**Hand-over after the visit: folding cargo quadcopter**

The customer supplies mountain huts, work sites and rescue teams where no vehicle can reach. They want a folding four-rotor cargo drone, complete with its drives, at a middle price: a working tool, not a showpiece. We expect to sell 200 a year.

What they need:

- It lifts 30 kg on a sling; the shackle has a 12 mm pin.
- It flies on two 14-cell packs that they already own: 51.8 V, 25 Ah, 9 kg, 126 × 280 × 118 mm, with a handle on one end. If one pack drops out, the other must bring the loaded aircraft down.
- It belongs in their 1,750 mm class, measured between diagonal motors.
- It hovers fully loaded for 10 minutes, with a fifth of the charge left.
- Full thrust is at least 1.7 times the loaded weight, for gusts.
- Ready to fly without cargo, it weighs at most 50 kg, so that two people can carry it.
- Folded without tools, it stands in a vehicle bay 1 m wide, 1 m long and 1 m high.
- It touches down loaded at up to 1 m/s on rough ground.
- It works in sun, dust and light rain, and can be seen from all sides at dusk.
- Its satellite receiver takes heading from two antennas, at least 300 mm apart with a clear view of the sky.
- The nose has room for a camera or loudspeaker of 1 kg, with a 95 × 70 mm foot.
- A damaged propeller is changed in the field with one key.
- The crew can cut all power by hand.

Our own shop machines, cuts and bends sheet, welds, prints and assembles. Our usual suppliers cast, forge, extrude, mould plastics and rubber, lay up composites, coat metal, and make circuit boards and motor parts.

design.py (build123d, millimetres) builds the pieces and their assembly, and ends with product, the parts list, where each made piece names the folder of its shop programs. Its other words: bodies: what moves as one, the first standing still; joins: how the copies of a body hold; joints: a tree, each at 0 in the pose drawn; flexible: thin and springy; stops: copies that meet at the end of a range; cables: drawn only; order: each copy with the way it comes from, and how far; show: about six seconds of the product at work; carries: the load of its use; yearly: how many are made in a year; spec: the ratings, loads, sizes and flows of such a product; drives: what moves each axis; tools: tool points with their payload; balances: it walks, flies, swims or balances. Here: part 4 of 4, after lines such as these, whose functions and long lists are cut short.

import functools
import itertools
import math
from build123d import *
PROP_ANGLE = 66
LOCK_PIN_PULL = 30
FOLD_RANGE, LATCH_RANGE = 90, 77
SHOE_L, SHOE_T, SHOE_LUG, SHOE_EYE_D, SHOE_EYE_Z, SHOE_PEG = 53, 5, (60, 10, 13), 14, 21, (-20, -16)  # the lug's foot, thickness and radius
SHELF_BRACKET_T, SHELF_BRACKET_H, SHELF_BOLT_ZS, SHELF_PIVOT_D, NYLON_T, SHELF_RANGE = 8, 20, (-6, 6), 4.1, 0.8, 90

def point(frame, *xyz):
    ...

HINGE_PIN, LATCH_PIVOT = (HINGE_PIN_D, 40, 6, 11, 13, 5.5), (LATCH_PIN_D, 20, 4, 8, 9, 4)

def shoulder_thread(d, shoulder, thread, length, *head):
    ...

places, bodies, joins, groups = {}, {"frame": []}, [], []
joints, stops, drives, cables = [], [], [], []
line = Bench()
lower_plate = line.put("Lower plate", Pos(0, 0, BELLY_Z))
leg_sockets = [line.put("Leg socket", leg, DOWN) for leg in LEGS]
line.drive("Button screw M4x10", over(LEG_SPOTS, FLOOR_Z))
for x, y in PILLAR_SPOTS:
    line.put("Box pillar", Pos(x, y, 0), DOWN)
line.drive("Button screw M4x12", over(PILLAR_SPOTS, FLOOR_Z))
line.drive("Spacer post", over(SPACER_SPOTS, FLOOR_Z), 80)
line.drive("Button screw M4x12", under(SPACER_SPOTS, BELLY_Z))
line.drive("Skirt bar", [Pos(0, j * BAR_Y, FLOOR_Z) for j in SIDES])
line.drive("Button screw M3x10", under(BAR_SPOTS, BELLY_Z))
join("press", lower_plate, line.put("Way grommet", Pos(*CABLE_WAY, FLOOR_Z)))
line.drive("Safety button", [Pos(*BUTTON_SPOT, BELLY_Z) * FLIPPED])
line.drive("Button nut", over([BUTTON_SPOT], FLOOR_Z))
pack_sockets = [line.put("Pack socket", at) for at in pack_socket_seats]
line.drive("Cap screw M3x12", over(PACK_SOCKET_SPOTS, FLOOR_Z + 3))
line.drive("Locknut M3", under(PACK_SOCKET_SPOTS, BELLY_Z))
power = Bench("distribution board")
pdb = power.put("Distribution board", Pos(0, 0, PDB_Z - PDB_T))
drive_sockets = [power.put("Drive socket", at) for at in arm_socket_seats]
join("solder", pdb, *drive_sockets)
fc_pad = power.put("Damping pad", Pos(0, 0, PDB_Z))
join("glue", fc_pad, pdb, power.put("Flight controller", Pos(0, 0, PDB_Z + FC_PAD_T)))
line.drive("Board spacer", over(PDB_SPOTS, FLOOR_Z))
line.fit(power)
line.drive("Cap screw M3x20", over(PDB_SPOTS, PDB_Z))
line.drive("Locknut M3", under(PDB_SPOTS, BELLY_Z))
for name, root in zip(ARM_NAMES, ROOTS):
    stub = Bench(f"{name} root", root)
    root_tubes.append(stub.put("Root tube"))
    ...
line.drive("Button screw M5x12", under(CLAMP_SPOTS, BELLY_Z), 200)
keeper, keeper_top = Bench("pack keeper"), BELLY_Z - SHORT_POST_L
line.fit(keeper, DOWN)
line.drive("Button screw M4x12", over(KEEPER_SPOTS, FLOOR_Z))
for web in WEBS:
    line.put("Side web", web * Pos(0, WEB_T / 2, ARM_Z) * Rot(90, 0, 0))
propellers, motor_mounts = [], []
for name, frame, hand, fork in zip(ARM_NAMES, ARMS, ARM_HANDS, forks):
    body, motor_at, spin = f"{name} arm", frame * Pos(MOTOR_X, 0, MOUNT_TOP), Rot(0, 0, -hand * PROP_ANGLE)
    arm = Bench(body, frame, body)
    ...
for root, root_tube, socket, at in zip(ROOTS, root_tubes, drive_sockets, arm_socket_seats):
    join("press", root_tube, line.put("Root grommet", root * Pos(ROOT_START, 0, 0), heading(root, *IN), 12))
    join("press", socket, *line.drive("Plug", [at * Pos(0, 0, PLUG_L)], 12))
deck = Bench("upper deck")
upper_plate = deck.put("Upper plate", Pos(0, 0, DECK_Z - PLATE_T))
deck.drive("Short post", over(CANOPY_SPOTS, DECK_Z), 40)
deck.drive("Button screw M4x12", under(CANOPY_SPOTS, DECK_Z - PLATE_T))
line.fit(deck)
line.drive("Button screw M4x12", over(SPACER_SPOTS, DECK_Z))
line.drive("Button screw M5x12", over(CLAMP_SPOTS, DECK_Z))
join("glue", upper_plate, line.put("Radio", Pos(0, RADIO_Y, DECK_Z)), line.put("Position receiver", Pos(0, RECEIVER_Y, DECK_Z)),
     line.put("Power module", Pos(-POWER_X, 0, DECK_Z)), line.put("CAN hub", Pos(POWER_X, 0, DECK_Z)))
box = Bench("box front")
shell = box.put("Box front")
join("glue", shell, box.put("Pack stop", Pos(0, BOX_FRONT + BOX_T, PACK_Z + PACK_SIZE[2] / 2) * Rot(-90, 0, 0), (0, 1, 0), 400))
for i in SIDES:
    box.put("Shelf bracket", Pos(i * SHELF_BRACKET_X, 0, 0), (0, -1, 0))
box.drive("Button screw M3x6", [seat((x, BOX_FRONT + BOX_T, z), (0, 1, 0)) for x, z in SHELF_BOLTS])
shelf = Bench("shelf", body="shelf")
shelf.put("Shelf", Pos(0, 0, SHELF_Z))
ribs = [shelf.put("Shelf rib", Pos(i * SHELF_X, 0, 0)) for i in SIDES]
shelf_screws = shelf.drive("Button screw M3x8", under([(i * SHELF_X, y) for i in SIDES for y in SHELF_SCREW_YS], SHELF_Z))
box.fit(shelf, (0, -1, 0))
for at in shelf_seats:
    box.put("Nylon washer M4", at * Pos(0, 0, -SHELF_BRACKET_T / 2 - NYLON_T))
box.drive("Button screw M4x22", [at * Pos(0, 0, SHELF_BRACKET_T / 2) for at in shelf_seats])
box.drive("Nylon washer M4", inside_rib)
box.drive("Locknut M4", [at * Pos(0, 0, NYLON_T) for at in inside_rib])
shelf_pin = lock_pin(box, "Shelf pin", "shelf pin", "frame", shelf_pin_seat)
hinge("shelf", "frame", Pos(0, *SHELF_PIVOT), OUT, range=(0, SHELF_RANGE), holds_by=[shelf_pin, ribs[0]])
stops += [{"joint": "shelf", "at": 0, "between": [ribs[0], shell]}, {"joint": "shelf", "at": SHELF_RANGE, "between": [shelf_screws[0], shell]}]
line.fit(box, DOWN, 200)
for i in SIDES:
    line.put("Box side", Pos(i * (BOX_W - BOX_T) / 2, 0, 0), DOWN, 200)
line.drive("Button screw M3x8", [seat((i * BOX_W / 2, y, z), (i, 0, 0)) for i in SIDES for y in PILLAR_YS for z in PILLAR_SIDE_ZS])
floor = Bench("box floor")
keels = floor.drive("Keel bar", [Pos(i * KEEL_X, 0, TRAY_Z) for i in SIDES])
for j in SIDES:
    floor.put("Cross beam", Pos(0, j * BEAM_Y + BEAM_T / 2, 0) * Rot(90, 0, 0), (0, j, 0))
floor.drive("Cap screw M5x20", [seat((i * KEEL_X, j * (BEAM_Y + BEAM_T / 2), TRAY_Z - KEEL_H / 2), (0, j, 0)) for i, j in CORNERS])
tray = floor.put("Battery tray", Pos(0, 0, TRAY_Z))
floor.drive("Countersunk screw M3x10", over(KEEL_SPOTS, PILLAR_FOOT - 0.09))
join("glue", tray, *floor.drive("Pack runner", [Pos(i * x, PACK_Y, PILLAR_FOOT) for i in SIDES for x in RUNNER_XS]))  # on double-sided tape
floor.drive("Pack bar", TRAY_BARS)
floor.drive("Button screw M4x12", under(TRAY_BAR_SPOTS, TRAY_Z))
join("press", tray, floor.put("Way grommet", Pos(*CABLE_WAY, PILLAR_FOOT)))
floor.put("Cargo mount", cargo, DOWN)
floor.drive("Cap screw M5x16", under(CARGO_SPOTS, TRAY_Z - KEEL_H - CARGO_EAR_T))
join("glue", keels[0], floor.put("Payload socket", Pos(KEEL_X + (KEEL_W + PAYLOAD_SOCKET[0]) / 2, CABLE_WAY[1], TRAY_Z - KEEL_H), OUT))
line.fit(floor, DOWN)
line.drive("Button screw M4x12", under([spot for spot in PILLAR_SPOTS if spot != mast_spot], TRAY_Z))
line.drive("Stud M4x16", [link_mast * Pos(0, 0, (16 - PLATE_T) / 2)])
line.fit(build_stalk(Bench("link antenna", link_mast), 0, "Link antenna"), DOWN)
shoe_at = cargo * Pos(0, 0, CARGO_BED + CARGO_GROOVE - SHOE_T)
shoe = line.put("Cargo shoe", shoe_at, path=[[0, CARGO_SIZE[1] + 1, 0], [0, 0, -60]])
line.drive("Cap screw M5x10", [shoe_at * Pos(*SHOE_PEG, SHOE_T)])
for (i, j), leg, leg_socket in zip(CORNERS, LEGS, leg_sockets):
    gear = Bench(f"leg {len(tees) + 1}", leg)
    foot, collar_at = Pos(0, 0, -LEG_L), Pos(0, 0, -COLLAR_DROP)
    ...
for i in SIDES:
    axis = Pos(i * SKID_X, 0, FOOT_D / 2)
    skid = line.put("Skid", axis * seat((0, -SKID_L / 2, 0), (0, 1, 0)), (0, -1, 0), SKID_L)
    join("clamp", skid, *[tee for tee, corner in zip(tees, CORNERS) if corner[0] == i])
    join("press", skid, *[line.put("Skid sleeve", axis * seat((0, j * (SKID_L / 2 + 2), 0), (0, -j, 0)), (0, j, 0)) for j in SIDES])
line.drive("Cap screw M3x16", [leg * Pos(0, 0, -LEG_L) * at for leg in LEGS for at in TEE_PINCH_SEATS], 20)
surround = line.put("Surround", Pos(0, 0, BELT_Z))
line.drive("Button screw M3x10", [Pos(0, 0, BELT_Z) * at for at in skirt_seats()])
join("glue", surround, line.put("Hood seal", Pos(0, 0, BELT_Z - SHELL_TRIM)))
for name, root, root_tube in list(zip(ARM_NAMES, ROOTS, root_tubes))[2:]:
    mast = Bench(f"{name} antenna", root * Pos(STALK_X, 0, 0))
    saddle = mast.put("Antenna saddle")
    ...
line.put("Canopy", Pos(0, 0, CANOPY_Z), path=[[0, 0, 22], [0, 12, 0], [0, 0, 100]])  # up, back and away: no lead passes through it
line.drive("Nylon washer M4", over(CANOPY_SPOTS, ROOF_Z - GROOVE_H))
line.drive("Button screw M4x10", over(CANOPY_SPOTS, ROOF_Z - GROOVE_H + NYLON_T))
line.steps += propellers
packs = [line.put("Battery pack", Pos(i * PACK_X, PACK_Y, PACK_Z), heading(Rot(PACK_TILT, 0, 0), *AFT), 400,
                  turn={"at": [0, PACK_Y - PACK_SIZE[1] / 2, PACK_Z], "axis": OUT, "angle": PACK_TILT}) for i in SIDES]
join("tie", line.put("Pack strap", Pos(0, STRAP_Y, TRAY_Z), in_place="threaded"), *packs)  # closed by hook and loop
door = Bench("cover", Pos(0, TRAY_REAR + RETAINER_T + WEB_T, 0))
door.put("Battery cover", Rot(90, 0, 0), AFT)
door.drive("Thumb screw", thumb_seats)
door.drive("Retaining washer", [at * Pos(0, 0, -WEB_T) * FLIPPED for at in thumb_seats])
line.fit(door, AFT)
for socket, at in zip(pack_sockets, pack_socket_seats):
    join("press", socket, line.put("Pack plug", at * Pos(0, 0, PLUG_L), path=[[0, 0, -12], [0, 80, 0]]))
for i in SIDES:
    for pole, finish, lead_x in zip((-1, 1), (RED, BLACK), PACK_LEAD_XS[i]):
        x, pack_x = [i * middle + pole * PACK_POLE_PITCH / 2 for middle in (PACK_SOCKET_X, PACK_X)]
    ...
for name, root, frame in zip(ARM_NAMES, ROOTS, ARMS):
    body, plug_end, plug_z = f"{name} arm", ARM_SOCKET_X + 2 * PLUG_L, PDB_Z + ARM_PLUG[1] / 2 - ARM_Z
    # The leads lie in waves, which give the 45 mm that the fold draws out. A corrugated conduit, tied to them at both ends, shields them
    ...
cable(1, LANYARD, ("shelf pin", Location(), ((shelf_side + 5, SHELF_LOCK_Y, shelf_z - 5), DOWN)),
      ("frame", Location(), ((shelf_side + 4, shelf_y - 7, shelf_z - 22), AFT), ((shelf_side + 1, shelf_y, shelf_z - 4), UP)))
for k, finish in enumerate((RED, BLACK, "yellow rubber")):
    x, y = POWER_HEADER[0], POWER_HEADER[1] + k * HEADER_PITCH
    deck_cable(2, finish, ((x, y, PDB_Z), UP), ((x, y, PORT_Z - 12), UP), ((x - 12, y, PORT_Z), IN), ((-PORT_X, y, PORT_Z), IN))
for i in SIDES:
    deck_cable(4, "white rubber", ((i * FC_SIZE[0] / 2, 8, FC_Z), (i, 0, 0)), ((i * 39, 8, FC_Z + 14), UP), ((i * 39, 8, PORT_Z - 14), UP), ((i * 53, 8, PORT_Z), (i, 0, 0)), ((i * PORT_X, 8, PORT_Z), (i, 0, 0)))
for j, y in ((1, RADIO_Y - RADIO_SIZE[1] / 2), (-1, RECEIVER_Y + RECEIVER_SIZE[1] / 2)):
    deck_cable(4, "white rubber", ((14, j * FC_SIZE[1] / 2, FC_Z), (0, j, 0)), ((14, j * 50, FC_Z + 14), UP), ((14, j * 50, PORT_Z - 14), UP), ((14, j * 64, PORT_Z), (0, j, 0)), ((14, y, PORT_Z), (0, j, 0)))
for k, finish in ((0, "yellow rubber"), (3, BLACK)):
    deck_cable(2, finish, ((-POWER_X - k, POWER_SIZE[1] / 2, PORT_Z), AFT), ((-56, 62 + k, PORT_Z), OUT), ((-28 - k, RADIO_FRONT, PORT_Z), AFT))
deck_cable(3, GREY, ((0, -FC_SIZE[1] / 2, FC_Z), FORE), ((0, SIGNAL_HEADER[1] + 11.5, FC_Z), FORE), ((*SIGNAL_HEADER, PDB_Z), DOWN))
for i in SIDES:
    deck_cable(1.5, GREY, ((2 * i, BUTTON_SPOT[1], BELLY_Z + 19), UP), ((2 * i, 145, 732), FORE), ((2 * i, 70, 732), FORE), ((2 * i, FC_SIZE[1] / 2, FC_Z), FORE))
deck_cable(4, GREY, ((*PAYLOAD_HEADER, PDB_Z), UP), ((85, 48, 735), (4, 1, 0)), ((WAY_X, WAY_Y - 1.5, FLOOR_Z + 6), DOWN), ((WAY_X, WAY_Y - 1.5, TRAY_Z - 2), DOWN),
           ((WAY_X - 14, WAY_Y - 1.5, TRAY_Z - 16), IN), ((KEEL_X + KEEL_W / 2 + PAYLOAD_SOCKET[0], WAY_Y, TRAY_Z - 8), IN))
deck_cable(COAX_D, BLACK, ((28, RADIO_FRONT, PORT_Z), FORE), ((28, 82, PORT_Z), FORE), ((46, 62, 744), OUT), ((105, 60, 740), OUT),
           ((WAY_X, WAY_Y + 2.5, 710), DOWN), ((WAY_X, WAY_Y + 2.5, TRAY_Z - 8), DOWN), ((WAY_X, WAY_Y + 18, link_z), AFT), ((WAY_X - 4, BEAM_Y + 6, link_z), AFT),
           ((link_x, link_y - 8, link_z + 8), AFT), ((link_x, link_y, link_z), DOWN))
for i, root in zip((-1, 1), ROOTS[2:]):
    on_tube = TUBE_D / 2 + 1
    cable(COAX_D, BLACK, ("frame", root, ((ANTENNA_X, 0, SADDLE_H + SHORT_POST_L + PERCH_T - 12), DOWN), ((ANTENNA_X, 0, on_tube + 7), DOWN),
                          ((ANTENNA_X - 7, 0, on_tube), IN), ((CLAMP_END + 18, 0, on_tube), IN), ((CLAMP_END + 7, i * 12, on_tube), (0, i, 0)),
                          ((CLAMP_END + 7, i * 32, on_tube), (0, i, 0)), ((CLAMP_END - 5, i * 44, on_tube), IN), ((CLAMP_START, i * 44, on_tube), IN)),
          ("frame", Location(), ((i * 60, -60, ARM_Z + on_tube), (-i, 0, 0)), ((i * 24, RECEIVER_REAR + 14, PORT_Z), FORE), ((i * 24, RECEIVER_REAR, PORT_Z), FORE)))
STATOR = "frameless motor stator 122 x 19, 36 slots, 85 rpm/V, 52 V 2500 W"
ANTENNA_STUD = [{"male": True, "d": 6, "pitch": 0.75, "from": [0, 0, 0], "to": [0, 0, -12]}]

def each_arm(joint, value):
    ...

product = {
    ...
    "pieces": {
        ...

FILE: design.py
        "Plug": {"bought": "keyed cable plug, 2 poles 7 mm 150 A and 5 signal pins", "finish": "#e8b21a plastic", "material": "PA6", "grams": 18},
        "Root grommet": {"bought": "rubber membrane grommet for a 46 mm bore, slit to take three leads", "finish": "black rubber", "material": "rubber", "grams": 7},
        "Radio": {"bought": "radio link 12 V 8 W, with fan and an MMCX antenna socket", "finish": "black plastic", "grams": 110},
        "Position receiver": {"bought": "dual-antenna RTK receiver 5 V 1.5 W", "finish": "black plastic", "grams": 65},
        "Power module": {"bought": "power module, 20 to 61 V in, 5 V 3 A and 12 V 3 A out, fused, with voltage sensing", "finish": "black plastic", "grams": 45},
        "CAN hub": {"bought": "CAN hub 5 V 0.5 W", "finish": "black plastic", "grams": 35},
        "Nylon washer M4": {"bought": "NYLON M4"},
        "Countersunk screw M3x10": {"bought": "ISO10642 M3x10", "finish": "blackened steel"},
        "Stud M4x16": {"bought": "ISO4026 M4x16"},
        "Antenna": {"bought": "helical GNSS antenna 24 x 48 with bulkhead stud", "finish": "#2a2a2c plastic", "grams": 20, "threads": ANTENNA_STUD},
        "Link antenna": {"bought": "2.4 GHz dipole antenna 13 x 50 with bulkhead stud", "finish": "#2a2a2c plastic", "grams": 10, "threads": ANTENNA_STUD},
        "Antenna nut": {"bought": "ISO4035 M6x0.75", "finish": "blackened steel"},
        "Way grommet": {"bought": "rubber grommet for a 12 mm hole in a 3 mm plate", "finish": "black rubber", "material": "rubber", "grams": 0.5},
        "Dowel 4x14": {"bought": "ISO2338 4x14"},
        "Hook pin": {"bought": "hardened dowel pin ISO 8734 5 x 20", "finish": "steel", "material": "bearing steel 100Cr6", "grams": 3},
        "Draw screw": {"bought": "ISO4026 M6x12"},
        "Lamp seal": {"bought": "ORING 39x1.5"},
        "Power stage": {"bought": "sensorless field-oriented motor controller board, potted, 61 V, 120 A, 200 A for 10 s, PWM and CAN, with three 6 mm phase sockets", "finish": "#1d3b2a plastic", "grams": 110},
        "Lead grommet": {"bought": "split rubber grommet for a 28 mm hole", "finish": "black rubber", "material": "rubber", "grams": 2},
        "Phase terminal": {"bought": "insulated feed-through bullet terminal 6 mm, 200 A", "finish": "chrome", "grams": 6},
        "Magnet set": {"bought": "frameless motor rotor: 40 neodymium arc magnets 21 x 3 on a spacer ring, 129 outside", "finish": "nickel", "grams": 158},
        "Bearing outer ring": {"bought": "BEARING 6002"},
        "Bearing inner ring": {"bought": "BEARING 6002"},
        "Stator core": {"bought": STATOR, "finish": "#6c6f73 steel", "material": "electrical steel M270-35A", "grams": 445},
        "Stator winding": {"bought": STATOR, "finish": "copper", "material": "copper", "grams": 230},
        "Preload spring": {"bought": "wave spring for a 32 mm bearing seat, 31.5 x 26.5, 3.5 free, 100 N at 2", "finish": "blackened steel", "material": "spring steel", "grams": 0.8},
        "Hinge pin": {"bought": "shoulder screw ISO 7379 8 x 40 M6, hardened", "finish": "blackened steel", "material": "alloy steel 42CrMo4", "grams": 23,
                      "threads": shoulder_thread(*HINGE_PIN)},
        "Latch pivot": {"bought": "shoulder screw 5 x 20 M4", "finish": "stainless steel", "material": "stainless steel 303", "grams": 5.5, "threads": shoulder_thread(*LATCH_PIVOT)},
        "Lock pin": {"bought": "ball lock pin 5 x 20 with lanyard", "finish": "stainless steel", "material": "stainless steel 420", "grams": 7},
        "Shelf pin": {"bought": "ball lock pin 5 x 15 with lanyard", "finish": "blackened steel", "material": "stainless steel 420", "grams": 6},
        "Thrust washer": {"bought": "nylon thrust washer 10.2 x 26 x 1", "finish": "black plastic", "material": "PA6", "grams": 0.5},
        "Disc spring": {"bought": "disc spring DIN 2093 C 20 x 10.2 x 0.5, 1.15 free", "finish": "blackened steel", "material": "spring steel", "grams": 0.9},
        "Battery pack": {"bought": "lithium polymer battery pack 14S 51.8 V 25 Ah 15C, in a hard case with handle, 250 A fuse, protection and thermistor", "finish": "#26282b plastic", "grams": 9000},
        "Pack strap": {"bought": "hook-and-loop battery strap 25 mm", "finish": "black fabric", "material": "fabric", "grams": 14, "flexible": True},
        "Thumb screw": {"bought": "knurled thumb screw DIN 464 M3x10", "finish": "stainless steel", "material": "stainless steel 303", "grams": 3.5, "threads": [{"male": True, "d": 3, "pitch": 0.5, "from": [0, 0, 0], "to": [0, 0, -10]}]},
        "Retaining washer": {"bought": "nylon retaining washer for M3, 7 x 0.5", "finish": "black plastic", "material": "PA6", "grams": 0.02},
        "Bright screw M3x10": {"bought": "ISO7380 M3x10", "finish": "stainless steel"},
        "Bright screw M3x12": {"bought": "ISO4762 M3x12", "finish": "stainless steel"},
        "Bright screw M3x14": {"bought": "ISO4762 M3x14", "finish": "stainless steel"},
        "Bright screw M4x20": {"bought": "ISO4762 M4x20", "finish": "stainless steel"},
        "Button screw M2.5x6": {"bought": "ISO7380 M2.5x6", "finish": "blackened steel"},
        "Button screw M3x10": {"bought": "ISO7380 M3x10", "finish": "blackened steel"},
        "Button screw M3x6": {"bought": "ISO7380 M3x6", "finish": "blackened steel"},
        "Button screw M3x8": {"bought": "ISO7380 M3x8", "finish": "blackened steel"},
        "Button screw M4x10": {"bought": "ISO7380 M4x10", "finish": "blackened steel"},
        "Button screw M4x12": {"bought": "ISO7380 M4x12", "finish": "blackened steel"},
        "Button screw M4x22": {"bought": "ISO7380 M4x22", "finish": "blackened steel"},
        "Button screw M4x40": {"bought": "ISO7380 M4x40", "finish": "blackened steel"},
        "Button screw M4x6": {"bought": "ISO7380 M4x6", "finish": "blackened steel"},
        "Button screw M5x12": {"bought": "ISO7380 M5x12", "finish": "blackened steel"},
        "Cap screw M2.5x6": {"bought": "ISO4762 M2.5x6", "finish": "blackened steel"},
        "Cap screw M3x12": {"bought": "ISO4762 M3x12", "finish": "blackened steel"},
        "Cap screw M3x16": {"bought": "ISO4762 M3x16", "finish": "blackened steel"},
        "Cap screw M3x20": {"bought": "ISO4762 M3x20", "finish": "blackened steel"},
        "Cap screw M3x8": {"bought": "ISO4762 M3x8", "finish": "blackened steel"},
        "Cap screw M4x14": {"bought": "ISO4762 M4x14", "finish": "blackened steel"},
        "Cap screw M4x16": {"bought": "ISO4762 M4x16", "finish": "blackened steel"},
        "Cap screw M5x10": {"bought": "ISO4762 M5x10", "finish": "blackened steel"},
        "Cap screw M5x14": {"bought": "ISO4762 M5x14", "finish": "blackened steel"},
        "Cap screw M5x16": {"bought": "ISO4762 M5x16", "finish": "blackened steel"},
        "Cap screw M5x20": {"bought": "ISO4762 M5x20", "finish": "blackened steel"},
        "Cap screw M5x30": {"bought": "ISO4762 M5x30", "finish": "blackened steel"},
        "Cap screw M6x16": {"bought": "ISO4762 M6x16", "finish": "blackened steel"},
        "Cap screw M6x25": {"bought": "ISO4762 M6x25", "finish": "blackened steel"},
        "Locknut M3": {"bought": "ISO10511 M3", "finish": "blackened steel"},
        "Locknut M4": {"bought": "ISO10511 M4", "finish": "blackened steel"},
        "Locknut M6": {"bought": "ISO7040 M6", "finish": "blackened steel"},
    },
    "bodies": bodies,
    "joins": joins,
    "joints": joints,
    "stops": stops,
    "drives": drives,
    "tools": [{"on": shoe, "at": point(shoe_at, 0, 0, SHOE_EYE_Z), "payload_kg": 30}],
    "balances": True,  # it flies
    # Stopping: both plugs are open to the hand in the cover's notch, and pulling them isolates the aircraft. The safety button beside them,
    #   on two leads to the flight controller, frees or cuts all four throttle lines; the radio's stop command disarms the drives from afar.
    # Each motor: 48 A from the bus hovering, 140 A peak, by a keyed 150 A plug and two 10 AWG leads to its 120 A power stage; then 78 A hovering,
    #   165 A peak, by three plug-in terminals and three 8 AWG leads to the winding. No brake, no encoder.
    # Each power stage: throttle and CAN from the flight controller by the board's signal header and the five-core lead, which also brings 12 V.
    # 12 V, 3 A from the power module, which a keyed header feeds through the board's 3 A fuse: 0.7 A by two leads to the radio with its fan,
    #   and by a yellow lead back to the board for the lamps (0.1 A each, two leads from the power stage to a keyed header)
    #   and for the payload socket (1.5 A and CAN for a cargo release, by a four-core lead down the cable way).
    # 5 V, 3 A from the power module: flight controller with its sensors, and through it the CAN hub and the position receiver.
    # A coaxial lead with MMCX plugs runs from the receiver to each position antenna, and down the cable way from the radio to the link antenna.
    "cables": cables,
    "order": groups + line.steps,
    "show": [
        {"move": each_arm("rotor", 1440 + PROP_ANGLE - 90), "seconds": 2.5, "steady": True},
        {"move": {**each_arm("blade 1", -90), **each_arm("blade 2", 90), **each_arm("lock pin", LOCK_PIN_PULL), "shelf pin": LOCK_PIN_PULL}, "seconds": 0.8},
        {"move": each_arm("latch", LATCH_RANGE), "seconds": 0.4},
        {"move": {**each_arm("fold", FOLD_RANGE), "shelf": SHELF_RANGE}, "seconds": 1.2},
        {"move": each_arm("fold", 0), "seconds": 1},
        {"move": {**each_arm("latch", 0), **each_arm("blade 1", 0), **each_arm("blade 2", 0), "shelf": 0}, "seconds": 0.7},
        {"move": {**each_arm("lock pin", 0), "shelf pin": 0}, "seconds": 0.3},
        {"move": each_arm("rotor", 2520), "seconds": 1.5, "steady": True},
    ],
    "carries": [{"on": [shoe], "newtons": 300}],
    "spec": {
        "grams": 40000,
        "volts": 51.8, "watts": 9800,
        "loads": [{"on": motor_mounts[0], "newtons": 550, "way": [0, 0, 1]}],  # an arm's proof load, 1.6 times full thrust
    },
}
